**Sample manager for purification systems**

**Who needs it**
- Makers of preparative liquid chromatography systems, who build it into their own benches; 300 a year.
- It replaces the hand work of injecting samples and catching fractions.

**What it does**
- A benchtop XYZ sample injector and fraction collector, run unattended.
- Injects 20 µL or 1 mL, chosen by software.
- No carry-over from samples into fractions.
- Sampling and collecting both reach every well of 96-well plates at five rack places, and 270 mm front to rear.
- Clears tubes 150 mm tall. Samples 100 mm below a tube's rim, and to 10 mm above the rack seat.
- Steps of 0.25 mm or finer; crosses all racks in 1.5 s.
- Pierces septa at up to 30 N. Each tool carries 0.5 kg and stays up when power fails.

**Limits**
- 950 wide, 700 deep, 800 mm high, without hoses and cords; 60 kg.
- 230 V, 300 W.

**Fits with**
- Racks at 130.5 mm pitch, 150 N in all, on 6 mm pins: a front pair 79 apart, rear pins 264 (left) and 282 mm (right) behind it. Plates are 127.76 × 85.48, long side left to right, centred.
- Chromatograph: 350 bar, 10-32 ports. Wash and sample lines: 6.9 bar, 1/4-28 ports.
- IEC C14 inlet; RS-232 on a 25-way D-sub.

**Surroundings and safety**
- Laboratory, 5 to 40 °C; water, methanol, acetonitrile. Spills go to waste, away from the electrics.
- IEC 61010-1. The system builder fits the shields; we provide a stop and a connection for their switch.
- The rack surface comes off without tools.

**Making**
- We cut, fold, machine, coat, wire and assemble. Regular suppliers cast, mould, extrude, form plastics, cut gears, wind springs and populate boards.

**Design reasoning**

**What five racks ask of the travel**

The outer wells of a 96-well plate lie 99 mm apart, so five places need 4 × 130.5 + 99 = 621 mm. Two tools side by side add their spacing. A tip that clears a 150 mm tube and then drops to 10 mm above the rack seat needs more than 140 mm of stroke. I take 645 × 303 × 170 mm. The worst load is 30 N upward at the needle with the tool fully forward.

**Two rods on one arm**

One rod carrying both tubes would dip the collecting tube into every sample. Two arms would need two carriages and a much longer beam. One arm with two independent rods 24 mm apart keeps the wetted paths separate and costs only 24 mm of X travel.

**An arm held at one end**

A second guide under the arm's nose would cut the bending, but it must run parallel to the rear one from some 400 mm away, on a folded base. I hold the arm at the rear only.

The needle then works up to 367 mm ahead of the front track, and the tracks are 111 mm apart. Piercing puts 30 × 367 / 111 = 99 N on the rear track and 129 N on the front one, so about 65 N on the worst wheel. Four ball-bearing V wheels on hardened tracks take that in both directions. Two ball guides would be stiffer but bind if they are not parallel. Here both track seats are milled in one set-up, and two eccentric wheels take up the play.

The carriage is 127 mm wide. With 645 mm of travel it needs 772 mm, and the relieved uprights stand 781 mm apart. The end buffers therefore sit in notches of the carriage.

**Belts for X and Y**

A 44-tooth MXL pulley gives 0.2235 mm per half step in X, and 28 teeth give 0.142 mm in Y. The X motor, run at 1.65 A of its 2 A, gives 0.74 N m / 14.2 mm = 52 N at most. The belt's working tension is 53 N, which leaves too little for its slack side. With 35 N at speed and about 5 kg moving, it accelerates at 7 m/s².

Y runs on a 12 mm miniature ball guide with a long block. The sample rod stands 40 mm beside it, so piercing rolls the block with only 1.2 N m.

**Driving the rods from the root**

Motors on the Y carriage would put 2 × 0.28 kg at the far end of the arm. Instead both motors stay at the root and turn 5 mm square shafts. A brass pinion slides along each shaft with the Y carriage and drives teeth cut into the rod. At 43 N the shaft twists by about 0.015 rad, or 0.1 mm at the rod: one Z step.

The rod must neither turn nor drop. A sprung acetal shoe presses on a flat behind it with 30 N. At a friction coefficient of 0.2, on shoe and guide together, that holds 12 N against about 7 N of weight and payload. A motor brake would add mass and still let the rod turn within the play of its teeth. The price is 12 N of the drive's 43 N.

**Getting 20 µL into the loop**

One valve with exchangeable loops would need a person, so there are two bought injection valves rated at 414 bar, with loops of 20 µL and 1 mL. A long tube from needle port to valve could hold much of a 20 µL sample. The needle therefore docks in the valve itself. A PTFE liner stands on the floor of the stator's port, leaving 7.5 mm of 0.6 bore and 6 mm of 0.55 bore ahead of the rotor: about 3.5 µL, besides some 2 µL round the needle's point. A guide with two funnels catches a needle up to 2.5 mm off centre.

The bought syringe module moves a 4.6 mm bore through 60 mm, which is 1 mL. Probe and dispense tube are rinsed at a wash station between the valves.

**Solvent and mains in one housing**

A vacuum-formed polypropylene tray lies under deck, pumps and injectors, and drains through a hose. The 3 mm stainless deck rests on six spacers, is located by two studs and lifts off.

Solvent lines and arm cables share one chain, which runs in a welded trough under the X beam with its own drain. The power supply stands behind a folded splash wall that reaches 18 mm above it. In the chain, 4.5 mm cables bend at a radius of 38 mm, or 8.4 diameters. A flat cable serves the Y carriage.

A latching stop button drops the relay that feeds motors, pump and valves. The builder's shield switch plugs in series with it.

**Made three hundred times a year**

This volume pays for simple extrusion dies and one forming tool, but hardly for injection moulds of this size. The housing's panels and the base are laser-cut steel of 1.5 and 2 mm, nearly all folded. The X beam, arm, frame rails and corner posts are aluminium extrusions. Carriages and bearing plates are milled from solid, so that bearing seats and dowel holes hold their places. Pumps, valves, motors, the X and Y guides and the chain are bought. Neither we nor the regular suppliers are listed for welding: who welds base, trough and probe must still be settled.

**Building it and getting back in**

The base gets its supply and walls first, then tray, pump modules and injectors. The gantry is built on a bench, with the arm run onto the beam from its end, and is lowered in whole. The chain trough follows from the rear, then the covers, and last the deck. Each pump module comes out to the front once its lines, lead and four screws are off. The Y motor lifts out on its own plate, and the supply leaves to the rear.

**Check against the brief**

- *Volumes:* both loops are there. One syringe stroke gives 0.997 mL and the port keeps some of it, so a full 1 mL takes a second stroke; to be tested. Both valves share the pump's feed, so the system's column selector must open one column at a time.
- *Carry-over:* the liquid paths are separate. The wash well is 100 mm deep, because a well of 77 mm would leave at least 23 mm of a probe dipped 100 mm unrinsed. Under the drill's point 1.6 mm of floor is left, which rests on the injector bracket. To be tested.
- *Reach, left to right:* met by both tools, but 621 + 24 mm takes all 645 mm of travel, and the carriage just touches a buffer at either end. Tolerances must be taken up by the wells' width of over 6 mm. This sets the rack places: 1.75 mm further right, the dispense tube would stop 1.75 mm short of the last well column at the fifth place.
- *Reach, front to rear:* 303 mm of travel, met at four places. At the fifth, capillaries hang in front of the injector and leave tubes over 70 mm tall only about 265 mm. Over shorter ones the dispense valve, which reaches 19 mm behind its tube, meets them at about 246 mm: missed. To fit 270 + 19 mm, the rack places must move 25 mm forward, and deck, base, frame and arm must grow with them.
- *Heights:* the raised probe clears the deck by 169 mm and descends to 4 mm above it. Its slim part is 115 mm long, which meets the 100. Its sensing lead and hoses sink with it, though, and may touch tall tubes beside it, so their loops must be held higher. To be tested.
- *Step:* 0.2235 mm at worst against 0.25, met.
- *Crossing:* 621 mm at 600 mm/s plus 0.09 s for acceleration gives 1.1 s. To be tested.
- *Piercing:* 43 − 12 + 1 N of own weight leaves 32 N, less the friction that the tooth force adds: about 0.15 × 43 × 5 / 6.25 = 5 N in the pinion's bushes. That misses 30 N at full speed, so the controller drives the needle through a septum at 50 mm/s. There the motor has to give about 50 N, of the 60 N that it has at a standstill: 50 − 12 + 1 − 6 leaves 33 N. The probe buckles at about 160 N while the septum holds its point, but at 20 N if the point slips sideways, so it needs a stiffer sleeve. To be tested.
- *Payload and power failure:* 12 N against 7 N. A wet rod may hold less; to be tested.
- *Rack load:* half of the 150 N on one 261 mm deck span bends it by about 0.1 mm as a strip, and the base's 2 mm sheet gives about 0.3 mm under a spacer. The probe reaches 6 mm lower than asked, so met.
- *Rack pins:* met at four places. The fifth has only three pins, because the injector's notch in the deck takes the fourth one's place: missed. The racks' move forward makes room for it; whether their rear ends clear the capillaries must still be checked.
- *Size:* 830 over the stop button, 610 deep and 635 once the racks have moved, about 725 over the hose loop, against 950, 700 and 800. Met.
- *Mass:* 54.4 kg is the aim, but the pieces as drawn come close to 60, and 25 mm more of deck, base and frame add about 1 kg. That leaves nothing under the limit of 60, so deck or base must become lighter; to be weighed.
- *Power:* 8 A on the motor rail and 1 A for the rest, at 24 V and 85 % efficiency, make 254 W. To be measured.
- *Pressures:* the weakest part sets the limit, so nuts, plug and capillaries are bought for 414 bar like the valves and the cross, against 350. This side and the 6.9 bar side are both to be tested.
- *Ports, inlet and serial socket:* as asked, met.
- *Solvents and temperature:* wetted parts are PTFE, PP, PPS, EPDM, glass, stainless steel and inert fittings. The guides are open to vapour. To be tested. The tray's level floor keeps a film, so spills don't all go to waste: missed. It must slope to the drain, which takes height under the deck, and the rack pins end 0.5 mm above the floor. How far the deck must rise, and what must rise with it, is still to be worked out.
- *Safety:* stop and shield connection are there; IEC 61010-1 is to be tested, once it is worked out how flammable vapour is kept from relay and switches. Until the shields are fitted, needle and arm are unguarded. The shield socket therefore leaves us open, without links, so that nothing moves before the builder's switch is plugged in.
- *Deck:* lifts off without tools, met.

The X belt has the least reserve: 52 N of drive against 53 N, before any tension left in its slack side. The motor's current must fall further, for which the crossing has time in hand, or the belt must be wider.

Seven changes are still to be worked out: the racks' move forward, with the longer deck, base, frame and arm and the fifth place's fourth pin, the tray's slope, the X belt's relief, the lower mass, the probe's stiffer sleeve, its higher loops and the protection of relay and switches from vapour. The model that follows has none of them, and all hold up its release.

design.py (build123d, millimetres) builds the pieces and their assembly, and ends with product, the parts list, where each made piece names the folder of its shop programs. Part 1 of 6:

FILE: design.py
"""Benchtop sample manager: an XYZ sample injector and fraction collector with two Z rods."""

import math
from functools import cache

from build123d import *


UP, DOWN, LEFT, RIGHT, FRONT, REAR = (0, 0, 1), (0, 0, -1), (-1, 0, 0), (1, 0, 0), (0, -1, 0), (0, 1, 0)
SIDES = (-1, 1)
CUT = Mode.SUBTRACT


def grid(us, vs):
    return [(u, v) for u in us for v in vs]


def pair(middle, apart):
    return (middle - apart / 2, middle + apart / 2)


def span(ends):
    return ends[1] - ends[0]


def row(first, pitch, count):
    return [first + k * pitch for k in range(count)]


def square(u, v, apart):
    return grid(pair(u, apart), pair(v, apart))


def polar(u, v, radius, angle):
    return (u + radius * math.cos(math.radians(angle)), v + radius * math.sin(math.radians(angle)))


# ---------------------------------------------------------------- standard sizes
UNF_LOW, UNF_HIGH = 6.35, 4.83  # 1/4-28 UNF and 10-32 UNF fluid ports
UNC = 2.84  # 4-40 UNC, the screwlocks of a D-sub
PITCH = {1.6: 0.35, 2: 0.4, 3: 0.5, 4: 0.7, 5: 0.8, 6: 1, 7: 0.75, 16: 1, UNF_LOW: 0.907, UNF_HIGH: 0.794, UNC: 0.635}
CLEAR = {1.6: 1.8, 2: 2.4, 3: 3.4, 4: 4.5, 5: 5.5, 6: 6.6}
CAP_HEAD = {1.6: 3, 2: 3.8, 3: 5.5, 4: 7}  # ISO 4762
KEY = {1.6: 1.5, 2: 1.5, 3: 2.5, 4: 3}
CLINCH = {3: (4.2, 6.3, 1.5), 4: (5.4, 7.9, 2)}  # self-clinching nuts: hole, body, height
RELIEF = 1.6  # groove between a turned thread and its shoulder
DOWEL_TIGHT, DOWEL_FREE = 2.98, 3.02  # reamed for ISO 2338, 3 m6
NEMA17, NEMA17_HOLES, NEMA17_PILOT, NEMA17_LENGTH, NEMA17_SHAFT = 42.3, 31, 22, 40, (5, 24)
NEMA17_SHORT_SHAFT = (5, 18)
NEMA23, NEMA23_HOLES, NEMA23_PILOT, NEMA23_LENGTH, NEMA23_SHAFT = 56.4, 47.14, 38.1, 56, (6.35, 21)
BELT_PITCH, BELT_WIDTH, BELT_BACK, BELT_GRIP = 2.032, 9.5, 0.6, 0.55  # MXL 037; a clamp squeezes its back down to the grip
BELT_GROOVE = (1.2, 0.6)  # takes an MXL tooth of 1.14 x 0.51
RIM_HEIGHT, PULLEY_HUB, IDLER_LIFT = BELT_WIDTH + 3, 6, 0.5  # a flange and its play take 1.5 on each side of the belt
PULLEY_TO_BELT, IDLER_TO_BELT, IDLER_HEIGHT = PULLEY_HUB + 1.5, IDLER_LIFT + 1.5, RIM_HEIGHT + 2 * IDLER_LIFT
MGN12_RAIL, MGN12_BLOCK, MGN12_HEIGHT, MGN12_HOLES = (12, 8), (27, 45.4, 10), 13, 20  # miniature ball guide, long block
BUSH_BORE, BUSH_D, BUSH_FLANGE, BUSH_LIP = 10, 12, 15, 1  # flanged polymer bush
BEARING_BORE, BEARING_RING, BEARING_D, BEARING_WIDTH, BEARING_SEAT, JOURNAL_D = 4, 6.9, 13, 5, 12.99, 3.985  # 624, pressed into N7; the journal slides into it
LUG = 0.8  # a ring terminal's thickness
SENSOR_HOLES, SENSOR_EAR = 17, 2.5
BUFFER_D, X_BUFFER_LENGTH, Y_BUFFER_LENGTH, BUFFER_STUD = 15, 15, 25, 8
BUFFER_SHORE = 85  # polyurethane: it stops a carriage at full speed within the room behind it
THICK, THIN, FLAG_THICK, PLATE = 2, 1.5, 1, 8  # structural sheet, cover sheet, sensor flags, aluminium plate
EDGE_BREAK = 0.25  # on the cut edges of panels too large to tumble: flat ones are chamfered, folded ones brushed as blanks; it isn't drawn

X_RANGE, Y_RANGE, Z_RANGE, STROKE = (-10, 635), (-295, 8), (-165, 5), 60
X_TEETH, Y_TEETH = 44, 28  # 0.2235 and 0.1422 mm a half step
MODULE, PINION_TEETH = 0.5, 25  # 0.0982 mm a half step
X_PULLEY_R, Y_PULLEY_R = (round(n * BELT_PITCH / math.tau - 0.254, 2) for n in (X_TEETH, Y_TEETH))
SYRINGE_LEAD = 2

# ---------------------------------------------------------------- base, tray and deck
HALF, FRONT_Y, BACK_Y = 400, -300, 298.5
FOOT_HEIGHT, BASE_TOP = 14, 74
UNDER_BASE = BASE_TOP - THICK
BASE_LEG, BASE_RAIL_X, BASE_RAIL_HALF, BASE_RIB_HALF, BASE_RIB_YS = 30, 366, 292, 348, (-130, 125)
FOOT_X, FOOT_YS = 384, (-268, 268)
FOOT_POST_D, FOOT_SPIGOT_D = 16, 10  # a post over each foot carries its load past the rail's flanges
LAMP, LAMP_HOLE = (-358, 43), 14
LAMP_WAY, STOP_BUTTON, STOP_HOLE = (-336, 236), (-200, 44), 16.2  # the button is in the right skirt
DRAIN, DRAIN_EXIT, SPIGOT_END, SPIGOT_NECK = (353, -255), ((BASE_RIB_HALF + BASE_RAIL_X) / 2, 26), -16, (-10, -3)
EARTH_STUD, BOND_STUD, SIDE_STUD, BACK_STUD = (-335, 205), (-356, 205), (170, 150), (-325, 110)
GROMMET_HOLE, LEAD_HOLE = 14, 6.5
TRAY_HALF, TRAY_Y, TRAY_HEIGHT, TRAY_WALL, TRAY_RIM, TRAY_DRAFT = 391, (-279, 100.5), 12, 2, 1.7, 4
TONGUE_X, TONGUE_Y = (-165, 356), 162.5
DECK_HALF, DECK_Y, DECK_TOP, DECK_THICK = 382, (-271, 95), 83, 3
UNDER_DECK = DECK_TOP - DECK_THICK
DECK_HOLES, DECK_HOLE = [(-356, -94), (-110, -94), (110, -94), DRAIN, (353, 72)], 16
RACK_PITCH, RACKS = 130.5, 5
MARK_XS, MARK_YS, MARK_LENGTH, MARK_WIDTH, TICK_Y = row(-346.75, RACK_PITCH, RACKS + 1), (-239, 41), 22, 2.4, -256
TICK_LENGTHS, PIN_RUN_OUT = (7, *[14] * (RACKS - 1), 7), 1.5
PIN_SHANK, PIN_SLOT, SPACER_FLATS = 6.5, (1, 1.2), 14  # a screwdriver holds a pin and a spanner a spacer while its nut is tightened
RACK_XS = [x + RACK_PITCH / 2 for x in MARK_XS[:-1]]
RACK_DOTS = [(rack + x, y) for rack in RACK_XS for x, y in ((-58.5, -244), (-29.5, -249), (0, -250), (29.5, -249), (58.5, -244))]
PINS_APART, PIN_FRONT, PIN_REAR = 79, -228, (36, 54)
RACK_PINS = [(x, PIN_FRONT) for rack in RACK_XS for x in pair(rack, PINS_APART)]
RACK_PINS += [spot for rack in RACK_XS for spot in zip(pair(rack, PINS_APART), PIN_REAR)][:-1]  # the injector takes the last one's place
DECK_SPACERS, TRAY_SEAL, TRAY_SEAL_GAP = grid(RACK_XS[::2], (-200, 10)), 2, 1.6
TRAY_ANCHOR, TRAY_HOLE, TRAY_SLIDE_HOLE = DECK_SPACERS[3], 8.5, 10  # one spacer locates the tray, which grows with warmth past the others
DECK_STUDS = [DECK_SPACERS[0], DECK_SPACERS[-1]]  # they drop into two spacers and locate the deck, which lifts off

# ---------------------------------------------------------------- rear housing
HOUSE_Y, SEAM_Z, COVER_TOP = 102, 385, 544
FRAME_HALF, FRAME_Z = 407.5, (416, 480)
RAIL_THICK, RIBS, RIB_RISE, RAIL_FLANGE, RAIL_RECESS, POST = 12, 8, 3, 11, 5, 14
RAIL_INSIDE = FRAME_HALF - RAIL_THICK
RAIL_SCREW_ZS = (FRAME_Z[0] + RAIL_FLANGE / 2, FRAME_Z[1] - RAIL_FLANGE / 2)
POST_LEG, POST_SCREW = 4, 23.5
RAIL_SCREWS, RAIL_FACE_SCREW = grid((120, 280), RAIL_SCREW_ZS), (212, 473)
NAME_PLATE, NAME_SIZE, NAME_DEPTH = (-297.5, 448), (121, 32), 3.5
NAME_SCREWS = grid(pair(NAME_PLATE[0], 112), [NAME_PLATE[1] - 11.5])
UPRIGHT_INSIDE, UPRIGHT_STEP = RAIL_INSIDE - PLATE, 3
STEP_X, STEP_CORNERS, STEP_RADIUS = UPRIGHT_INSIDE + UPRIGHT_STEP, ((90, 286), (412, 552)), 8.5  # room for the arm while a buffer gives
UPRIGHT_X, UPRIGHT_FEET = RAIL_INSIDE - PLATE / 2, (120, 180, 240)
BACK_INSIDE = BACK_Y - THIN
BACK_SCREW_ZS, CAP_SCREW_Z, BACK_TOP_SCREW_Z, BACK_TOP = (90, 240, 370), 400, 460, 500
COVER_SCREWS, HOOD_SCREW = grid((-360, 0, 360), [490]), (113, 532)
POST_WIDTH = {-1: 24, 1: 40}
INLET, INLET_SCREWS_APART, DSUB, DSUB_SCREWS_APART = (272, 121), 72, (275, 196), 47
INLET_SCREWS, DSUB_SCREWS = grid([INLET[0]], pair(INLET[1], INLET_SCREWS_APART)), grid([DSUB[0]], pair(DSUB[1], DSUB_SCREWS_APART))
LEFT_WALL_END = -168
LEFT_WALL_FEET, LEFT_WALL_HEADS = grid((-330, -200), [114]), grid((-230, -190), [114])
WALL_X, WALL_Y, WALL_FLANGE = (-322, 358), 167, 22
WALL_SCREWS = grid((-300, -100, 100, 330), [WALL_Y + 13])
VENT_XS, VENT_ZS, VENT_SLOT = row(-322, 37.5, 18), (138, 147, 156, 165, 457), (31, 5)
FAN, FAN_HOLES, BUTTON, TUBE_EXIT = (-248, 250), 71.5, (-120, 250), (120, 255)
SUPPLY, SUPPLY_SIZE, SUPPLY_HOLES = (-190, 243.5), (199, 105, 41), grid((-75, 75), (-25, 25))
SUPPLY_SCREWS, SUPPLY_FEET = [(SUPPLY[0] + x, SUPPLY[1] + y) for x, y in SUPPLY_HOLES], grid(pair(SUPPLY[0], 210), [284])
SPLASH_WALL = (-74, 135)  # between the power supply and the wet side of the housing
BOARD, BOARD_SIZE, BOARD_GAP, BOARD_THICK = (-248, 235), (140, 190), 10, 1.6
BOARD_HOLES = grid((-65, 65), (-90, 0, 90))

# ---------------------------------------------------------------- pump bay
MODULE_PITCH, MODULE_Z, MODULE_THICK = 65, (87, 341), 3
BAY_Y = WALL_Y - MODULE_THICK
MODULE_XS = row(-2 * MODULE_PITCH, MODULE_PITCH, 5)
MODULE_SCREW_ZS = (MODULE_Z[0] + 5.5, MODULE_Z[1] - 5.5)
MODULE_HOLES = grid(pair(0, 54), MODULE_SCREW_ZS)
MODULE_SCREWS = [(m + x, z) for m in MODULE_XS for x, z in MODULE_HOLES]
PANEL_SCREWS = grid((168, 350), MODULE_SCREW_ZS)
SYRINGE_Y, SYRINGE_VALVE_Z, SYRINGE_SEAT, PLUNGER_Z, SYRINGE_SCREW_Y = 150, 302, 290, 197, 195
SYRINGE_PORTS = (27, 153)
SYRINGE_SOCKET = (-29, 276, 262)
PUMP_Z, PUMP_HOLES, PUMP_HEAD, PUMP_PORTS = 194, 24, (31, 18), pair(0, 13)
WASH_VALVE_X, WASH_VALVE_ZS = -3, (235, 148)
PUMP_PLATE_TUBE = (-24, 148)
SOLENOID_D, SOLENOID_LENGTH, SOLENOID_PORT, SOLENOID_HOLES = 25, 39, 12, 16

# ---------------------------------------------------------------- injector
VALVE_XS, VALVE_Z, VALVE_D, STATOR_D, STATOR_Y = (209, 286), 184, 34, 36, 66
STATOR_SCREWS = [polar(0, 0, 13.5, a) for a in row(126, 72, 5)]
STATOR_PORTS = [polar(0, 0, r, a) for r, a in ((9, 18), (9, 162), (9, 234), (0, 0), (9, 306))]  # waste, loop, pump, column, loop; the probe's port is on top
ROTOR_TURN, ROTOR_R, ROTOR_ANGLES = 45, 4, row(90, 60, 6)  # the probe's passage first
ROTOR_PORTS = [polar(0, 0, ROTOR_R, a) for a in ROTOR_ANGLES]
WINDOW = (49, 62)
BRACKET_X, BRACKET_FRONT, SADDLE_Y, FOOT_TOP = (174, 312), 58, 82, 98
BRACKET_WINDOW, BRACKET_WEB, BRACKET_LEDGE = 58, (127, 133), (146, 158)
BRACKET_SCREWS, BRACKET_GAP = grid((190, 296), (68, 86)), 0.5  # it stands on the base, in a notch of the deck
CLAMP_SCREWS, CLAMP_Y = pair(0, 43), (SADDLE_Y + DECK_Y[1]) / 2
WASH_X, WASH_WIDTH, WASH_TOP, WASH_EAR_Z, PORT_Y, WASH_DRAIN = 242, 28, 207, 154, 72, (69, 107)
WASH_SCREWS = grid(pair(WASH_X, 39), [WASH_EAR_Z])
WASH_WELL, WASTE_WELL, WASH_DEPTH = (-7, PORT_Y), (4, WASH_DRAIN[0]), 100  # x from the station's middle; as deep as the probe dips
BASIN_DEPTH, WASTE_INLET, BARB_NECK = 5, (66, 196), (3, 5.5)
COVER_BAR_THICK, COVER_BAR_Z, COVER_BAR_LEG = 5, (208, 225), 8
COVER_BAR_SCREWS = grid((BRACKET_X[0] + 4, BRACKET_X[1] - 4), [164])
CROSS, CROSS_D = (BRACKET_X[1] - 5, 213), 18
CROSS_THICK, CROSS_PORT_Z, CROSS_THREAD = 11, 7, 3.5  # the mounting thread ends behind the four passages, which meet in the middle
LOOP_TAG, LOOP_TAG_TILT, COIL, COIL_D, COIL_Y, COIL_TURNS = (236, 50, 169), 30, (330, 177), 17.5, (58, 20), 22
PORT_HEIGHT, PORT_FLOOR, PORT_BORE, STATOR_PORT_DEPTH, VALVE_PASSAGE = 13.5, 1.2, 2.35, 6.5, 0.6
PORT_NIPPLE, PORT_THREAD, PORT_FLATS, PORT_SEAT = STATOR_PORT_DEPTH - 0.8, 6.2, 10, 4.5  # the reamed seat centres both seal and guide
SEAL_TOP, SEAL_BORE, GUIDE_TAKE_UP, GUIDE_HEAD, GUIDE_THREAD_END = 4, 1.15, 1, 3.5, -6
GUIDE_LAND, GUIDE_THROAT, GUIDE_MOUTH, FUNNEL_ANGLE = (1.3, 3.5), 3, 5.9, 60  # the land's bore and length
ACTUATOR_Y, ACTUATOR_SIZE, ACTUATOR_HOLES, ACTUATOR_PILOT, VALVE_FLANGE = 202, 44, 35, 26, 6

# ---------------------------------------------------------------- X guide and drive
BEAM_Y, BEAM_WIDTH, BEAM_Z, BEAM_WALL, BEAM_ROOF, SEAT_TOP = 196, 100, (365, 402), 4, 5, 410
BEAM_SIDES = pair(BEAM_Y, BEAM_WIDTH)
BEAM_SCREWS, BEAM_DOWELS = grid(pair(BEAM_Y, 88), (371, 403.5)), grid(pair(BEAM_Y, 71), [371])
TRACK_APEX, TRACK_WIDTH, TRACK_THICK, TRACK_LENGTH, TRACK_HOLE = 55.5, 16.5, 5, 770, 10.5
TRACK_HOLE_XS, TRACK_CLEAR = row(-342, 76, 10), 4.8  # ISO 273 coarse for M4: the shoulder locates a track, and its screws only hold it down
TRACK_BACKS, SHOULDER, SEAT_STOCK = pair(BEAM_Y, 2 * (TRACK_APEX - TRACK_WIDTH)), (4, 2.5), 0.5  # seats and shoulders are milled in one set-up
TRACK_SCREWS = grid(TRACK_HOLE_XS, pair(BEAM_Y, 2 * (TRACK_APEX - TRACK_HOLE)))
X_WHEEL = dict(d=30.7, root=25.4, width=11.1, bore=14, collar=13, thread=6, rise=11.5)
X_MOTOR, X_IDLER = -356, 357
TENSIONER_X, TENSIONER_THICK, TENSIONER_SCREWS = (340, 383), 5, grid([366], pair(BEAM_Y, 47))
X_BELT_Z = BEAM_Z[1] + TENSIONER_THICK + IDLER_TO_BELT
X_BUFFER = (246, 430)
MOTOR_NOTCH, NOTCH_RADIUS, X_SENSOR_WAY = ((-HALF, X_MOTOR + 30), pair(BEAM_Y, 60)), 5.2, (-345, 132.5)

# ---------------------------------------------------------------- cable chain and its trough
CHAIN_INSIDE, CHAIN_OUTSIDE, CHAIN_R, CHAIN_PITCH, CHAIN_LINKS = (30, 10), (37, 15), 38, 20, 23  # width and height of a stock chain
CHAIN_BEND, CHAIN_Y, CHAIN_TOP = -338, 273.5, 402  # the middle of its bend with the arm at its left end
CHAIN_ZS = pair(CHAIN_TOP - CHAIN_OUTSIDE[1] / 2 - CHAIN_R, 2 * CHAIN_R)
CHAIN_RUN = round(CHAIN_LINKS * CHAIN_PITCH - math.pi * CHAIN_R, 1)  # a little more than half the travel
CHAIN_ENDS = (CHAIN_BEND + CHAIN_RUN, CHAIN_BEND - X_RANGE[0])  # the fixed and the moving end's pivots
END_PLATE, END_HOLES, END_EAR, END_TIE, END_LENGTH = (13, 29), pair(21, 8), -23.5, 32, 35  # from an end's pivot
CHAIN_STUDS, CHAIN_SCREWS = (grid([x + u for u in END_HOLES], [CHAIN_Y + v]) for x, v in zip(CHAIN_ENDS, (END_EAR, 0)))
TROUGH_HALF, TROUGH_Y, TROUGH_FLOOR, TROUGH_TOP = UPRIGHT_INSIDE - 0.7, (228, 295), CHAIN_ZS[0] - CHAIN_OUTSIDE[1] / 2, 414
TROUGH_FLANGE, TROUGH_SCREWS, TROUGH_SEAL = (315, 20), grid((-280, -100, 100, 280), [TROUGH_Y[0] - 11]), (759, 3, 10)
TROUGH_EAVE, TROUGH_END_TOP, END_SEAL = BEAM_Z[0] - 2 * THIN - 0.5, CHAIN_TOP + 2, (63, 1, 10)  # the wheels pass over the ends while a buffer gives
TROUGH_WAY, TROUGH_HOLE, TROUGH_DRAIN = (90, 342), 32, (345, 258)
BACK_WAYS, WEEP_HOLE = [TUBE_EXIT, (TROUGH_DRAIN[0], TUBE_EXIT[1])], (TROUGH_WAY[0], 205)  # the weep hole lies under the tubes that rise to the trough

# ---------------------------------------------------------------- arm
ARM_X, ARM_Y, ARM_Z = (-314, -249), (-264, 185), (432, 478)
ARM_FLOOR, ARM_ROOF, ARM_BOX, ARM_FLOOR_EDGE = 6, 4, 12, -292
ARM_LEFT, CHANNEL_X, CHANNEL_SIZE = -376, -370, (10, 16)
CHANNEL_Z = ARM_Z[1] - CHANNEL_SIZE[1]
GUIDE_Y, GUIDE_SCREW_Y, GUIDE_BORE = -125, -141, 10
GUARD_BAR, GUARD_SIZE, GUARD_GROOVE = (CHANNEL_X, ARM_Z[0] + 3), 10, (7, 4)  # the flat cable runs in its groove
GUIDE_TOP, GUIDE_PLATE, GUIDE_NECK, CLIP_GROOVE = ARM_Z[1] + 8, 4, (1.5, 5.5), (-5.3, -4.15)  # for an E-clip DIN 6799 of 9
CARRIAGE_X, CARRIAGE_Y = -312, (112, 282)
UNDER_CARRIAGE = ARM_Z[0] - PLATE
X_WHEELS = grid(pair(CARRIAGE_X, 90), pair(BEAM_Y, 2 * TRACK_APEX + X_WHEEL["root"]))
X_SENSOR = (CARRIAGE_X + X_RANGE[0], X_WHEELS[0][1])
X_FLAG_SCREWS = grid(pair(CARRIAGE_X - 4, 8), [X_SENSOR[1] + 8])
ANCHOR_LENGTH, ANCHOR_DEPTH, ANCHOR_TEETH, ANCHOR_GRIP = 25, 12, 12, 7.5  # six teeth hold each end of a belt
ANCHOR_TO_BELT = UNDER_CARRIAGE - X_BELT_Z - BELT_WIDTH
ANCHOR_HEIGHT, ANCHOR_SCREWS, BELT_CLAMP_SCREWS = ANCHOR_TO_BELT + BELT_WIDTH + 0.5, grid(pair(0, 8), [6.5]), grid(pair(0, 18), [3])
ANCHOR_GROOVES = row(-(ANCHOR_TEETH - 1) * BELT_PITCH / 2, BELT_PITCH, ANCHOR_TEETH)
X_ANCHOR = (CARRIAGE_X, BEAM_Y + X_PULLEY_R)
LOOP_POST_X, LOOP_POST_WIDTH = CHAIN_ENDS[1] + sum(END_HOLES) / 2, 18
LOOP_POST_SCREWS = grid(pair(LOOP_POST_X, 10), [UNDER_CARRIAGE + PLATE / 2])
ARM_SCREWS, ARM_DOWELS = [(-287.5, 124), (-287.5, 178), (-256, 150), (-256, 178)], [(-256, 116), (-269, 180)]
Y_RAIL_X, Y_RAIL_Z, Y_RAIL_Y, Y_BLOCK_Y = -281, ARM_Z[0] + ARM_FLOOR, (-235, 120), 84
Y_RAIL_SHOULDER = Y_RAIL_X + MGN12_RAIL[0] / 2
Y_RAIL_SCREWS = grid([Y_RAIL_X], [*row(-218, 50, 7), 107])  # every second hole, and the last
Y_BLOCK_SCREWS, Y_PLATE_Z = square(Y_RAIL_X, Y_BLOCK_Y, MGN12_HOLES), (Y_RAIL_Z + MGN12_HEIGHT, 456)
ECCENTRIC = 0.5
Y_MOTOR, Y_IDLER, Y_BELT_Z = 155, -247, Y_PLATE_Z[1] + ANCHOR_TO_BELT
Y_MOUNT_THICK, Y_MOUNT_SCREWS = 3, grid(pair(Y_RAIL_X, 24), pair(Y_MOTOR, 52))
Y_TENSIONER_SCREWS, Y_TENSIONER_TOP, Y_JACK = grid([Y_RAIL_X], (-257, -243)), Y_BELT_Z - IDLER_TO_BELT, (Y_RAIL_X, 451)
NOSE_SCREWS, NOSE_DOWEL = grid([-255], (438, 472)), (-270, 435)
ROOT_Y, MOTOR_PLATE_Y, ROOT_SCREW_XS = 152, 186, (-361.5, -304.5)
ROOT_YS = (ROOT_Y + PLATE / 2, MOTOR_PLATE_Y + PLATE / 2)
VENT_VALVE, VENT_Y, VENT_SCREWS = (-270, 412), 88, grid((-271, -264), [97])
ARM_BOARD, ARM_BOARD_SIZE, ARM_BOARD_GAP = (-312, 261), (66, 42), 6
ARM_BOARD_HOLES = grid((-29, 29), (-17, 17))
DUCT_X, DUCT_HOLE, DUCT_FLOOR = ARM_X[1] - ARM_BOX / 2, 5.5, 11
DUCT_WINDOW, DUCT_DROPS = (76, 110), {"vent valve": 105, "wash": 99, "probe": 93, "sample": 88}
TUBE_CLIPS, CLIP_THICK = grid([-267], row(25, -40, 3)), 1.2  # from the window on, tubes and lead lie open under the arm
FLEX_WAY, FLEX_SLOT = -70, (14, 6)  # the flat cable's end passes
FLEX_SECTION, FLEX_CLIP, FLEX_SLIT = (5, 0.2), (10, 12, 3.2), 2  # four ways at a pitch of 1; a clip holds each end of the rolling bend
FLEX_CLIPS = [(CHANNEL_X, FLEX_WAY - 16, CHANNEL_Z), (CHANNEL_X, 100, 446)]

# ---------------------------------------------------------------- Y carriage and Z rods
ROD_XS, ROD_Y, ROD_D, ROD_FLAT, ROD_BACK, ROD_LENGTH = (-345, -321), 68, 8, 3.5, 2.5, 250  # fraction rod, sample rod
ROD_SEAT, ROD_BEARING, ROD_CHAMFER = ROD_D + 0.02, ROD_D + 0.03, 0.4
MID_X = sum(ROD_XS) / 2
PITCH_R = MODULE * PINION_TEETH / 2
SHAFT_Z, SHAFT_SQUARE, SHAFT_FLOAT = 454, 5, 1  # the rear bearing locates a shaft
SHAFT_XS = [x + side * (ROD_FLAT - MODULE + PITCH_R) for x, side in zip(ROD_XS, SIDES)]
SHAFTS = grid(SHAFT_XS, [SHAFT_Z])
RACK_PITCH_Z = math.pi * MODULE
ROD_MIDDLE, RACK_GAPS = SHAFT_Z + 51 * RACK_PITCH_Z, range(-59, 60)  # a rod is the same from both ends, so one piece serves left and right
ROD_Z = pair(ROD_MIDDLE, ROD_LENGTH)
JOURNAL_LENGTH, JOURNAL_COLLAR, JOURNAL_SPIGOT = 16, 2, 10
COUPLING_LENGTH, COUPLING_HUB = 22, 7  # each shaft fills one hub and leaves the slit middle free
COUPLING_SCREWS = (COUPLING_HUB / 2, COUPLING_LENGTH - COUPLING_HUB / 2)
PINION_POCKET, PINION_FACE, CAP_THICK = 12, 9, 6
PINION_HALF, PINION_SQUARE, BACKLASH = PINION_POCKET / 2 + CAP_THICK, SHAFT_SQUARE + 0.08, 0.08
BLOCK_X, BLOCK_Y, BLOCK_Z = (-363.5, -302), (62, 80), (438, 470)
CAP_SCREWS, CAP_DOWELS = [(-359, 465.5), (-306.5, 442.5)], [(-359, 442.5), (-306.5, 465.5)]
GUIDE_THICK, GUIDE_HEIGHT, GUIDE_SCREWS, GUIDE_DOWELS = 4, 14, grid([MID_X], (66.5, 75.5)), grid(pair(MID_X, 9), [71])
# A sprung shoe presses on the smooth flat behind each rod: it keeps the rod from turning, and from sinking without power
LEDGE_RIGHT, LEDGE_Y, LEDGE_Z = -312, 91, (460.5, BLOCK_Z[1])
SHOE_BORE, SHOE_LENGTH, SHOE_Z = 6.5, 9.5, sum(LEDGE_Z) / 2
SHOES = grid(pair(MID_X, span(ROD_XS) - 2), [SHOE_Z])  # set in, clear of the teeth
SPRING_PLATE_SCREWS = grid(pair(MID_X, 7), [SHOE_Z])
CARRIER_SCREWS = grid(pair(-356.5, 7), [SHOE_Z])
SPRING_WIRE, SPRING_D, SPRING_COILS, SPRING_FREE, SPRING_FITTED = 0.9, 6, 8, 16.5, LEDGE_Y - ROD_Y - ROD_BACK - SHOE_LENGTH  # 30 N
Y_PLATE_REAR = ROOT_Y - Y_BUFFER_LENGTH - Y_RANGE[1]
Y_ANCHOR = (Y_RAIL_X - Y_PULLEY_R, Y_PLATE_REAR - ANCHOR_LENGTH / 2)
Z_SENSOR_Z, Y_SENSOR_Z = 442, 453
Y_FLAG_SCREWS = grid([MID_X - 7], pair(Y_SENSOR_Z, 6))
Y_BUFFERS = ((MID_X, SHAFT_Z), (-299, 453))
HOLDER_Z, HOLDER_HALF, PROBE_PORT_Z = (385, 419), 8, 398.5
Z_FLAG_HOLES = grid([-5], (396, 403))
FRACTION_VALVE, FRACTION_TIP = (ROD_XS[0], 323), 266  # the dispense tube lies on its rod's axis, and so reaches both wells of the wash station
STRAP_FRONT, STRAP_THICK, HOLDER_FOOT = ROD_Y + SOLENOID_PORT, 5, 371
VALVE_HOLDER_SCREWS = grid(pair(ROD_XS[0], 8), [(HOLDER_FOOT + HOLDER_Z[0]) / 2])
NEEDLE, SLEEVE, DISPENSER = (1.2, 0.8), (2, 1.6), (1.6, 1)  # capillaries: diameter and bore
PROBE_TIP, SLEEVE_SHORT, TIP_BEVEL, POINT_ANGLE = 252, 15, (0.15, 1.5), 30  # the point's slant to the axis
SLEEVE_NOSE, SLEEVE_EDGE, SLEEVE_VENT_D, SLEEVE_VENT_Z = 3, 0.05, 0.8, 4.5
HUB_Z, HUB_LENGTH, HUB_SEAT, SLEEVE_SEAT, VENT_STUB_Z, VENT_STUB = HOLDER_Z[0], 18, 9, 6, -9, (1.5, 12)
HUB_BORE, HUB_STEM, HUB_SET_Z, NEEDLE_PROUD, PROBE_PORT_DEPTH = 5.02, HUB_SEAT - 0.1, HUB_SEAT / 2, 3, 8.5
PROBE_RING, GLAND = 1.15, (2.75, 1.4)  # O-ring 1.15 x 1 on the needle: its cord is squeezed to 0.78 by two diameters alone
COLLAR_Z, COLLAR_HEIGHT, SLEEVE_Y = BLOCK_Z[1] + GUIDE_HEIGHT - Z_RANGE[0], 10, 46
(HOLDER_SET_Z, COLLAR_SET_Z), SET_SEAT = pair(ROD_MIDDLE, ROD_LENGTH - COLLAR_HEIGHT), 0.6  # the set screws' tips stand in seats in the rods' flats

# Sockets of the two boards, in each board's own plane.
SOCKETS = {"supply": (-50, -78), "lamp": (57, -62), "serial": (57, -40), "X sensor": (57, 40), "X motor": (50, 76), "arm": (16, 80), "shields": (-40, 80),
           "stop": (-59, 72), "button": (-59, 58), "fan": (-59, 44), "syringe": (-59, 27), "pump": (-59, 10), "select": (-59, -12),
           "path": (-59, -26), "injector 1": (-59, -42), "injector 2": (-59, -59)}
ARM_SOCKETS = {"loop": (10, 15), "fraction motor": (-17, 3), "sample motor": (0, 3), "Y motor": (17, 3),
               "fraction valve": (-21.5, -13), "flex": (-11, -10), "Y sensor": (5, -13), "vent valve": (14, -13), "probe": (21.5, -10)}


# ================================================================ features
def at_x(x, spots):
    return [(x, u, v) for u, v in spots]


def at_y(y, spots):
    return [(u, y, v) for u, v in spots]


def at_z(z, spots):
    return [(u, v, z) for u, v in spots]


def seat(point, way=UP, across=None):
    """A place whose z looks along way."""
    return Location(Plane(origin=point, x_dir=across or (REAR if abs(way[0]) > 0.5 else RIGHT), z_dir=way))


def outline(*corners, mode=Mode.ADD):
    """A polygon in the sketch; a corner (u, v, r) is rounded."""
    with BuildSketch() as shape:
        Polygon(*[c[:2] for c in corners], align=None)
        for u, v, radius in (c for c in corners if len(c) == 3):
            fillet(shape.vertices().sort_by_distance((u, v, 0))[0], radius)
    face = shape.face()
    add(face if face.normal_at().Z > 0 else -face, mode=mode)


def window(us, vs, radius=0, mode=Mode.ADD):
    outline(*[(us[i], vs[k], radius)[:3 if radius else 2] for i, k in ((0, 0), (1, 0), (1, 1), (0, 1))], mode=mode)


def folded(thickness, *path):
    """The section of a bent sheet that lies left of the path; the inside radius is one thickness."""
    points = [Vector(*p) for p in path]
    normals = [Vector(0, 0, 1).cross(b - a).normalized() for a, b in zip(points, points[1:])]
    near, far = [path[0]], [tuple(points[0] + normals[0] * thickness)[:2]]
    for point, before, after in zip(points[1:], normals, normals[1:]):
        radii = (2 * thickness, thickness)[::1 if before.cross(after).Z > 0 else -1]
        near.append((point.X, point.Y, radii[0]))
        far.append((*tuple(point + (before + after) * thickness)[:2], radii[1]))
    outline(*near, path[-1], tuple(points[-1] + normals[-1] * thickness)[:2], *far[::-1])


def plane_x(x):
    return Plane.YZ.offset(x)


def plane_y(y):
    return Plane.XZ.offset(-y)


def plane_z(z):
    return Plane.XY.offset(z)


def block(xs, ys, zs, mode=Mode.ADD):
    with Locations((sum(xs) / 2, sum(ys) / 2, sum(zs) / 2)):
        Box(abs(xs[1] - xs[0]), abs(ys[1] - ys[0]), abs(zs[1] - zs[0]), mode=mode)


@cache
def turned(*profile):
    """A solid of revolution about z from its corners (radius, z)."""
    with BuildPart() as solid:
        with BuildSketch(Plane.XZ):
            outline(*profile)
        revolve(axis=Axis.Z)
    return solid.part


def stand(points, way, solid, mode=Mode.ADD):
    with Locations(*[seat(p, way) for p in points]):
        add(solid, mode=mode)


def boss(points, way, d, height, mode=Mode.ADD):
    stand(points, way, turned((0, 0), (d / 2, 0), (d / 2, height), (0, height)), mode)


def hole(points, way, d, depth, lead=0, point=False):
    """Holes in the face that looks along way, with a lead-in chamfer and a drill's point if wanted."""
    mouth = [(d / 2 + lead, 0), (d / 2, -lead)] if lead else [(d / 2, 0)]
    stand(points, way, turned((0, 0), *mouth, (d / 2, -depth), (0, -depth - 0.3 * d * point)), CUT)


def tapped(points, way, m, depth):
    """Blind threads, with the tap drill two pitches deeper."""
    hole(points, way, m, depth)
    hole(points, way, round(m - PITCH[m], 1), depth + 2 * PITCH[m], point=True)


def seated(points, way, m, depth):
    """Blind threads over a flat floor, on which a ring or ferrule seals."""
    hole(points, way, m, round(depth - 1.6 * PITCH[m], 1))
    hole(points, way, round(m - PITCH[m], 1), depth)


def countersunk(points, way, m, depth):
    hole(points, way, CLEAR[m], depth, lead=(2.24 * m - CLEAR[m]) / 2)  # ISO 10642


def counterbored(points, way, m, depth, sunk):
    hole(points, way, CLEAR[m], depth)
    hole(points, way, CAP_HEAD[m] + 1, sunk)


def hexagon(flats, z0, z1, mode=Mode.ADD):
    with BuildSketch(plane_z(z0)) as section:
        RegularPolygon(flats / 2, 6, major_radius=False)
    extrude(section.sketch, amount=z1 - z0, mode=mode)


def relief_d(thread):
    return round(thread - 1.4 * PITCH[thread], 1)


# ================================================================ base, tray and deck
def pan(half, ys, zs, t):
    """A top with four flanges down; front and rear flanges cover the corners."""
    (y0, y1), (z0, z1) = ys, zs
    with BuildSketch(plane_y(y0 + 2 * t)) as across:
        folded(t, (half, z0), (half, z1), (-half, z1), (-half, z0))
    extrude(across.sketch, amount=y1 - y0 - 4 * t, dir=REAR)
    with BuildSketch(plane_x(2 * t - half)) as along:
        folded(t, (y1, z0), (y1, z1), (y0, z1), (y0, z0))
    extrude(along.sketch, amount=2 * half - 4 * t, dir=RIGHT)
    for skin in ((y0, y0 + t), (y1 - t, y1)):
        block((-half, half), skin, (z0, z1 - 2 * t - 0.5))
    for side in SIDES:
        block((side * half, side * (half - t)), (y0 + t + 0.3, y1 - t - 0.3), (z0, z1 - 2 * t - 0.5))


def make_base():
    with BuildPart() as base:
        pan(HALF, (FRONT_Y, BACK_Y), (FOOT_HEIGHT, BASE_TOP), THICK)
        hole(at_y(FRONT_Y, [LAMP]), FRONT, LAMP_HOLE, THICK)
        hole(at_z(BASE_TOP, grid(pair(0, 2 * UPRIGHT_X), UPRIGHT_FEET) + WALL_SCREWS + DECK_SPACERS + BRACKET_SCREWS), UP, CLEAR[4], THICK)
        hole(at_x(HALF, [STOP_BUTTON]), RIGHT, STOP_HOLE, THICK)
        hole(at_y(BACK_Y, [DRAIN_EXIT]), REAR, GROMMET_HOLE, THICK)
        for spots, d in ((LEFT_WALL_FEET, CLEAR[3]), (SUPPLY_FEET, CLINCH[4][0]), (SUPPLY_SCREWS + [WEEP_HOLE], 10), ([EARTH_STUD, BOND_STUD], 4), ([LAMP_WAY], GROMMET_HOLE), ([DRAIN], 22)):
            hole(at_z(BASE_TOP, spots), UP, d, THICK)
    return base.part


def base_channel(half_length):
    with BuildSketch(plane_y(-half_length)) as section:
        height = UNDER_BASE - FOOT_HEIGHT
        folded(THICK, (BASE_LEG, height), (0, height), (0, 0), (BASE_LEG, 0))
    extrude(section.sketch, amount=2 * half_length, dir=REAR)


def make_base_rail():
    with BuildPart() as rail:
        base_channel(BASE_RAIL_HALF)
        posts = grid([FOOT_X - BASE_RAIL_X], FOOT_YS)
        hole(at_z(0, posts), DOWN, FOOT_SPIGOT_D + 0.3, THICK)
        hole(at_z(UNDER_BASE - FOOT_HEIGHT, posts), UP, FOOT_POST_D + 0.3, THICK)
        hole(at_x(0, grid(pair(0, 2 * STOP_BUTTON[0]), [STOP_BUTTON[1] - FOOT_HEIGHT])), LEFT, 32, THICK)  # for the stop button's ring and lead
        with BuildSketch():  # notches for the uprights' screws, whichever side the rail lies on
            with Locations(*[(BASE_LEG, side * y) for side in SIDES for y in UPRIGHT_FEET]):
                SlotOverall(20, 10)
        extrude(amount=UNDER_BASE, mode=CUT)
    return rail.part


def make_foot_post():
    """Welded into both flanges of a rail; the base's top, and at the rear the upright, stand on it."""
    with BuildPart() as post:
        r, spigot, top, low = FOOT_POST_D / 2, FOOT_SPIGOT_D / 2, UNDER_BASE - FOOT_HEIGHT - THICK, 0.2 - THICK
        add(turned((0, low), (spigot - 0.4, low), (spigot, low + 0.4), (spigot, 0), (r, 0), (r, top), (0, top)))
        tapped([(0, 0, low)], DOWN, 5, 10)
    return post.part


def make_base_rib():
    with BuildPart() as rib:
        base_channel(BASE_RIB_HALF)
    return rib.part


def tray_form(inset, floor, top):
    """The tray's outside, or with an inset its inside, from floor to top."""
    (y0, y1), (x0, x1), lean = TRAY_Y, TONGUE_X, (TRAY_HEIGHT - floor) * math.tan(math.radians(TRAY_DRAFT))
    e, out, nook = inset + lean, 7 - inset - lean, 3 + inset + lean
    with BuildPart() as form:
        with BuildSketch(plane_z(floor)):
            outline((e - TRAY_HALF, y0 + e, out), (TRAY_HALF - e, y0 + e, out), (TRAY_HALF - e, y1 - e, out), (x1 - e, y1 - e, nook),
                    (x1 - e, TONGUE_Y - e, out), (x0 + e, TONGUE_Y - e, out), (x0 + e, y1 - e, nook), (e - TRAY_HALF, y1 - e, out))
        extrude(amount=top - floor, dir=UP, taper=-TRAY_DRAFT)
        fillet(form.edges().group_by(Axis.Z)[0], 2 * TRAY_WALL - inset)
    return form.part


def make_drip_tray():
    with BuildPart() as tray:
        add(tray_form(0, 0, TRAY_HEIGHT))
        add(tray_form(TRAY_RIM, TRAY_WALL, TRAY_HEIGHT + 1), mode=CUT)
        hole(at_z(TRAY_WALL, [TRAY_ANCHOR, DRAIN]), UP, TRAY_HOLE, TRAY_WALL)
        hole(at_z(TRAY_WALL, [spot for spot in DECK_SPACERS + BRACKET_SCREWS if spot != TRAY_ANCHOR]), UP, TRAY_SLIDE_HOLE, TRAY_WALL)
    return tray.part


def hose_spigot(wall):
    """For a hose of 8 bore; it ends flush with a floor of that thickness."""
    low, high = SPIGOT_NECK
    add(turned((0, wall), (4.2, wall), (4.2, 0), (9, 0), (9, high), (4, high), (4, low), (4.5, low), (3.7, SPIGOT_END), (0, SPIGOT_END)))
    hole([(0, 0, wall)], UP, 5.5, wall - SPIGOT_END)


def make_drain_spigot():
    with BuildPart() as spigot:
        hose_spigot(TRAY_WALL)
    return spigot.part


def make_deck():
    with BuildPart() as deck:
        with BuildSketch():
            (y0, y1), (x0, x1), notch = DECK_Y, pair(sum(BRACKET_X) / 2, span(BRACKET_X) + 2 * BRACKET_GAP), BRACKET_FRONT - BRACKET_GAP
            outline((-DECK_HALF, y0, 3), (DECK_HALF, y0, 3), (DECK_HALF, y1, 3), (x1, y1, 1), (x1, notch, 1), (x0, notch, 1), (x0, y1, 1), (-DECK_HALF, y1, 3))
            with Locations(*DECK_HOLES):
                Circle(DECK_HOLE / 2, mode=CUT)
            with Locations(*grid(MARK_XS, MARK_YS)):
                SlotOverall(MARK_LENGTH, MARK_WIDTH, rotation=90, mode=CUT)
            with Locations(*RACK_DOTS):
                Circle(MARK_WIDTH / 2, mode=CUT)
            for x, length in zip(MARK_XS, TICK_LENGTHS):
                with Locations((x, TICK_Y)):
                    SlotOverall(length, MARK_WIDTH, mode=CUT)
        extrude(amount=-DECK_THICK)
        hole(at_z(0, RACK_PINS), UP, 4.2, DECK_THICK)
        hole(at_z(0, DECK_STUDS), UP, 4, DECK_THICK)  # for clinch studs M4
    return deck.part


def make_rack_pin():
    with BuildPart() as pin:
        end, (width, depth) = -PIN_SHANK, PIN_SLOT
        add(turned((0, end), (1.5, end), (2, end + 0.5), (2, 0), (5, 0), (5, 1.2), (4.4, 1.8), (3, 1.8), (3, 7, 2.4), (0, 7)))  # M4 shank
        block((-2, 2), pair(0, width), (end, end + depth), CUT)
    return pin.part


def spacer_head(under=0):
    """Corners of a spacer above the base: a neck through the tray, and a shoulder that squeezes the sealing washer."""
    height, shoulder = UNDER_DECK - BASE_TOP, TRAY_WALL + TRAY_SEAL_GAP
    return (3.7, 0), (4, 0.3), (4, shoulder), (SPACER_FLATS / 2 - under, shoulder), (SPACER_FLATS / 2 - under, height), (0, height)


def make_deck_spacer():
    with BuildPart() as spacer:
        add(turned((0, -7), (1.5, -7), (2, -6.5), (2, 0), *spacer_head(under=1)))  # M4 shank
        hexagon(SPACER_FLATS, TRAY_WALL + TRAY_SEAL_GAP, UNDER_DECK - BASE_TOP)
        hole([(0, 0, UNDER_DECK - BASE_TOP)], UP, 4.2, 3.5, lead=0.5, point=True)
    return spacer.part


def make_bracket_spacer():
    with BuildPart() as spacer:
        add(turned((0, 0), *spacer_head()))
        hole([(0, 0, 0)], DOWN, CLEAR[4], UNDER_DECK - BASE_TOP)
    return spacer.part

# ================================================================ rear housing
def upright(side):
    outward, inward, x = (side, 0, 0), (-side, 0, 0), side * PLATE / 2
    with BuildSketch(plane_x(0)) as shape:
        front, rear, step = HOUSE_Y + THIN + 0.2, BACK_INSIDE - THIN, FRAME_Z[0] + 0.5
        top, horn, horn_top = FRAME_Z[1] + 2, HOOD_SCREW[0] + 14, HOOD_SCREW[1] + 6  # the horn carries the top cover's front
        outline((front, BASE_TOP), (rear, BASE_TOP), (rear, step), (BACK_INSIDE, step), (BACK_INSIDE, top), (horn, top, 5), (horn, horn_top, 3), (front, horn_top, 3))
        window((135, 225), (110, 330), 15, CUT)
        if side < 0:
            window(pair(INLET[0] - 1, 34), (INLET[1] - 40, DSUB[1] + 30), 4, CUT)
    extrude(shape.sketch, amount=PLATE / 2, both=True)
    with BuildSketch(plane_x(-x)) as relief:
        window(*STEP_CORNERS, STEP_RADIUS)
    extrude(relief.sketch, amount=UPRIGHT_STEP, dir=outward, mode=CUT)
    hole(at_x(x, BEAM_SCREWS), outward, CLEAR[5], PLATE)
    hole(at_x(-x, BEAM_DOWELS), inward, 3.1, PLATE, lead=0.3)
    countersunk(at_x(side * UPRIGHT_STEP - x, RAIL_SCREWS), inward, 4, PLATE)
    hole(at_x(x, [X_BUFFER]), outward, 4, PLATE)
    hole(at_x(x, [RAIL_FACE_SCREW, HOOD_SCREW]), outward, 3, PLATE)
    if side > 0:
        hole([(x, BEAM_Y, BEAM_Z[1] + TENSIONER_THICK / 2)], outward, CLEAR[3], PLATE)
    tapped(at_z(BASE_TOP, grid([0], UPRIGHT_FEET)), DOWN, 4, 12)
    tapped(at_y(rear, grid([0], (*BACK_SCREW_ZS, CAP_SCREW_Z))), REAR, 4, 9)
    tapped([(0, BACK_INSIDE, BACK_TOP_SCREW_Z)], REAR, 3, 8)


def make_left_upright():
    with BuildPart() as plate:
        upright(-1)
    return plate.part


def make_right_upright():
    with BuildPart() as plate:
        upright(1)
    return plate.part


def side_skin(side, front_flange, zs, screw_zs):
    """A cover that wraps an upright; its outer face is x = 0."""
    path = [(-side * front_flange, HOUSE_Y), (0, HOUSE_Y), (0, BACK_INSIDE), (-side * 20, BACK_INSIDE)]
    with BuildSketch(plane_z(zs[0])) as section:
        folded(THIN, *path[::side])
    extrude(section.sketch, amount=span(zs))
    hole(at_y(BACK_INSIDE, grid([side * (UPRIGHT_X - HALF)], screw_zs)), REAR, CLEAR[4], THIN)


def make_left_side():
    with BuildPart() as panel:
        side_skin(-1, POST_WIDTH[-1], (BASE_TOP, SEAM_Z - 0.3), BACK_SCREW_ZS)
        with BuildSketch(plane_x(0)):
            window(pair(INLET[0], 28.6), pair(INLET[1], 58.6), 1)  # IEC 60320 C14 power entry
            window(pair(DSUB[0], 11.4), pair(DSUB[1], 42.5), 1)  # D-sub, 25 ways, mounted from outside
        extrude(amount=THIN, mode=CUT)
        for spots, d in ((INLET_SCREWS, CLINCH[3][0]), (DSUB_SCREWS, 3.1), ([SIDE_STUD], 4)):
            hole(at_x(0, spots), LEFT, d, THIN)
    return panel.part


def make_right_side():
    with BuildPart() as panel:
        side_skin(1, POST_WIDTH[1], (BASE_TOP, SEAM_Z - 0.3), BACK_SCREW_ZS)
    return panel.part


def make_beam_cap():
    with BuildPart() as cap:
        side_skin(-1, POST_WIDTH[-1], pair(0, 2 * (CAP_SCREW_Z - SEAM_Z) - 0.6), [0])
    return cap.part


def make_left_wall():
    with BuildPart() as panel:
        left, right = POST_WIDTH[-1] - HALF + 0.5, LEFT_WALL_END
        with BuildSketch(plane_x(left)):
            folded(THIN, (HOUSE_Y + 20, SEAM_Z), (HOUSE_Y, SEAM_Z), (HOUSE_Y, BASE_TOP), (HOUSE_Y + 20, BASE_TOP))
        extrude(amount=right - left - 2 * THIN - 1)
        with BuildSketch(plane_z(BASE_TOP + 2 * THIN + 1)):
            folded(THIN, (right - 10, HOUSE_Y), (right, HOUSE_Y), (right, WALL_Y - 0.3))
        extrude(amount=SEAM_Z - BASE_TOP - 4 * THIN - 2)
        block(pair(right, 10), (BEAM_SIDES[0] - 1, WALL_Y), (BEAM_Z[0] - 1, SEAM_Z), CUT)
        hole(at_z(BASE_TOP, LEFT_WALL_FEET), DOWN, CLINCH[3][0], THIN)
        hole(at_z(SEAM_Z, LEFT_WALL_HEADS), UP, CLINCH[3][0], THIN)
    return panel.part


def make_bay_wall():
    with BuildPart() as wall:
        with BuildSketch(plane_x(WALL_X[0])):
            folded(THICK, (WALL_Y + WALL_FLANGE, BEAM_Z[0]), (WALL_Y, BEAM_Z[0]), (WALL_Y, BASE_TOP), (WALL_Y + WALL_FLANGE, BASE_TOP))
        extrude(amount=span(WALL_X))
        with BuildSketch(plane_y(WALL_Y)):
            window((-158, 159), (MODULE_Z[0] + 12, MODULE_Z[1] - 12), 3)
            window((VALVE_XS[0] - 30, VALVE_XS[1] + 30), pair(VALVE_Z, 76), 6)
        extrude(amount=THICK, dir=REAR, mode=CUT)
        standoffs = [(BOARD[0] + x, BOARD[1] + z) for x, z in BOARD_HOLES]
        hole(at_y(WALL_Y, MODULE_SCREWS + PANEL_SCREWS + standoffs), FRONT, CLINCH[3][0], THICK)
        hole(at_z(BASE_TOP, WALL_SCREWS), DOWN, CLINCH[4][0], THICK)
        hole(at_z(BEAM_Z[0], WALL_SCREWS), UP, CLEAR[4], THICK)
    return wall.part


def make_valve_panel():
    with BuildPart() as panel:
        left, right = MODULE_XS[-1] + MODULE_PITCH / 2 + 0.2, HALF - POST_WIDTH[1] + THIN
        with BuildSketch(plane_z(MODULE_Z[0])):
            folded(THIN, (right, HOUSE_Y + THIN + 0.2), (right, WALL_Y), (left, WALL_Y))
        extrude(amount=span(MODULE_Z))
        block((right - THIN, right), (HOUSE_Y + THIN + 0.2, WALL_Y - 2 * THIN - 1), (BASE_TOP + 0.3, BEAM_Z[0] - 1))
        with BuildSketch(plane_y(WALL_Y)):
            with Locations(*grid(VALVE_XS, [VALVE_Z - 1])):
                RectangleRounded(*WINDOW, 14)
        extrude(amount=THIN, mode=CUT)
        hole(at_y(WALL_Y, PANEL_SCREWS), REAR, CLEAR[3], THIN)
    return panel.part


def make_back_panel():
    with BuildPart() as panel:
        with BuildSketch(Plane.XZ):
            neck, step = RAIL_INSIDE - 0.3, FRAME_Z[0] - 0.3
            outline((-HALF, BASE_TOP), (HALF, BASE_TOP), (HALF, step), (neck, step), (neck, BACK_TOP, 3), (-neck, BACK_TOP, 3), (-neck, step), (-HALF, step))
            with Locations(*grid(VENT_XS, VENT_ZS)):
                SlotOverall(*VENT_SLOT, mode=CUT)
            for rise in row(-32, 8, 9):  # fan grille
                with Locations((FAN[0], FAN[1] + rise)):
                    SlotOverall(round(2 * math.sqrt(37 ** 2 - rise ** 2)), 5, mode=CUT)
        extrude(amount=THIN)
        edges = pair(0, 2 * UPRIGHT_X)
        hole(at_y(0, grid(edges, (*BACK_SCREW_ZS, CAP_SCREW_Z)) + square(*FAN, FAN_HOLES)), REAR, CLEAR[4], THIN)
        for spots, d in ((grid(edges, [BACK_TOP_SCREW_Z]), CLEAR[3]), (COVER_SCREWS, CLINCH[3][0]), ([BACK_STUD], 4), ([BUTTON], 7.2), (BACK_WAYS, GROMMET_HOLE)):
            hole(at_y(0, spots), REAR, d, THIN)
    return panel.part


def make_top_cover():
    with BuildPart() as cover:
        pan(FRAME_HALF, (HOUSE_Y, -FRONT_Y), (FRAME_Z[1], COVER_TOP), THIN)
        hole(at_y(-FRONT_Y, COVER_SCREWS), REAR, CLEAR[3], THIN)
        for side in SIDES:
            hole(at_x(side * FRAME_HALF, [HOOD_SCREW]), (side, 0, 0), CLEAR[3], THIN)
    return cover.part


def make_supply_plate():
    """The power supply comes out to the rear on this plate; its right edge is folded up against splashes."""
    with BuildPart() as plate:
        (wall, top), (y0, y1) = SPLASH_WALL, pair(SUPPLY[1], SUPPLY_SIZE[1] - 4)
        with BuildSketch(plane_y(y1)):
            folded(THICK, (SUPPLY[0] - SUPPLY_SIZE[0] / 2 - 12, 0), (wall, 0), (wall, top - BASE_TOP))
        extrude(amount=y1 - y0)
        with BuildSketch():
            window(pair(SUPPLY[0], 120), pair(SUPPLY[1], 60), 6)
        extrude(amount=THICK, mode=CUT)
        hole(at_z(THICK, SUPPLY_SCREWS + SUPPLY_FEET), UP, CLEAR[4], THICK)
    return plate.part


# ================================================================ ribbed frame
def rail_section():
    """Inner face at u = 0, ribs toward -u."""
    (z0, z1), valley, pitch = FRAME_Z, RIB_RISE - RAIL_THICK, span(FRAME_Z) / RIBS
    with BuildSketch() as section:
        outline((valley, z0), (0, z0), (0, z0 + RAIL_FLANGE), (-RAIL_RECESS, z0 + RAIL_FLANGE, 1), (-RAIL_RECESS, z1 - RAIL_FLANGE, 1),
                (0, z1 - RAIL_FLANGE), (0, z1), (valley, z1))
        for z in row(z0, pitch, RIBS):
            with BuildLine():
                rib = ThreePointArc((valley, z + pitch - 0.4), (-RAIL_THICK, z + pitch / 2), (valley, z + 0.4))
                Line(rib @ 1, rib @ 0)
            make_face()
    add(section.sketch)


def make_front_rail():
    with BuildPart() as rail:
        with BuildSketch(plane_x(0)):
            rail_section()
        extrude(amount=FRAME_HALF - POST, both=True)
        with BuildSketch(plane_y(-RAIL_THICK)):
            with Locations(NAME_PLATE):
                RectangleRounded(*NAME_SIZE, 3.5)
        extrude(amount=NAME_DEPTH, dir=REAR, mode=CUT)
        hole(at_y(NAME_DEPTH - RAIL_THICK, NAME_SCREWS), FRONT, 1.6, RAIL_THICK - NAME_DEPTH - RAIL_RECESS)
        tapped(at_y(0, grid(pair(0, 2 * (FRAME_HALF - POST_SCREW)), RAIL_SCREW_ZS)), REAR, 4, 7.5)
    return rail.part


def make_left_rail():
    with BuildPart() as rail:
        with BuildSketch(plane_y(-FRONT_Y)):
            rail_section()
        extrude(amount=-2 * FRONT_Y - POST)
        tapped(at_x(0, RAIL_SCREWS + grid([FRONT_Y + POST_SCREW], RAIL_SCREW_ZS)), RIGHT, 4, 7.5)
        counterbored(at_x(-RAIL_THICK, [RAIL_FACE_SCREW]), LEFT, 3, RAIL_THICK, RIB_RISE + 0.5)
    return rail.part


def make_right_rail():
    with BuildPart() as rail:
        add(mirror(make_left_rail(), Plane.YZ, mode=Mode.PRIVATE))
    return rail.part


def post_section():
    """The outer corner is the origin; the legs lie on the rails' inner faces."""
    t, inner, end = RAIL_THICK, RAIL_THICK + POST_LEG, POST_SCREW + 7
    outline((0, 0, 7), (POST, 0), (POST, t), (end, t), (end, inner, 1), (inner, inner, 2), (inner, end, 1), (t, end), (t, POST), (0, POST))
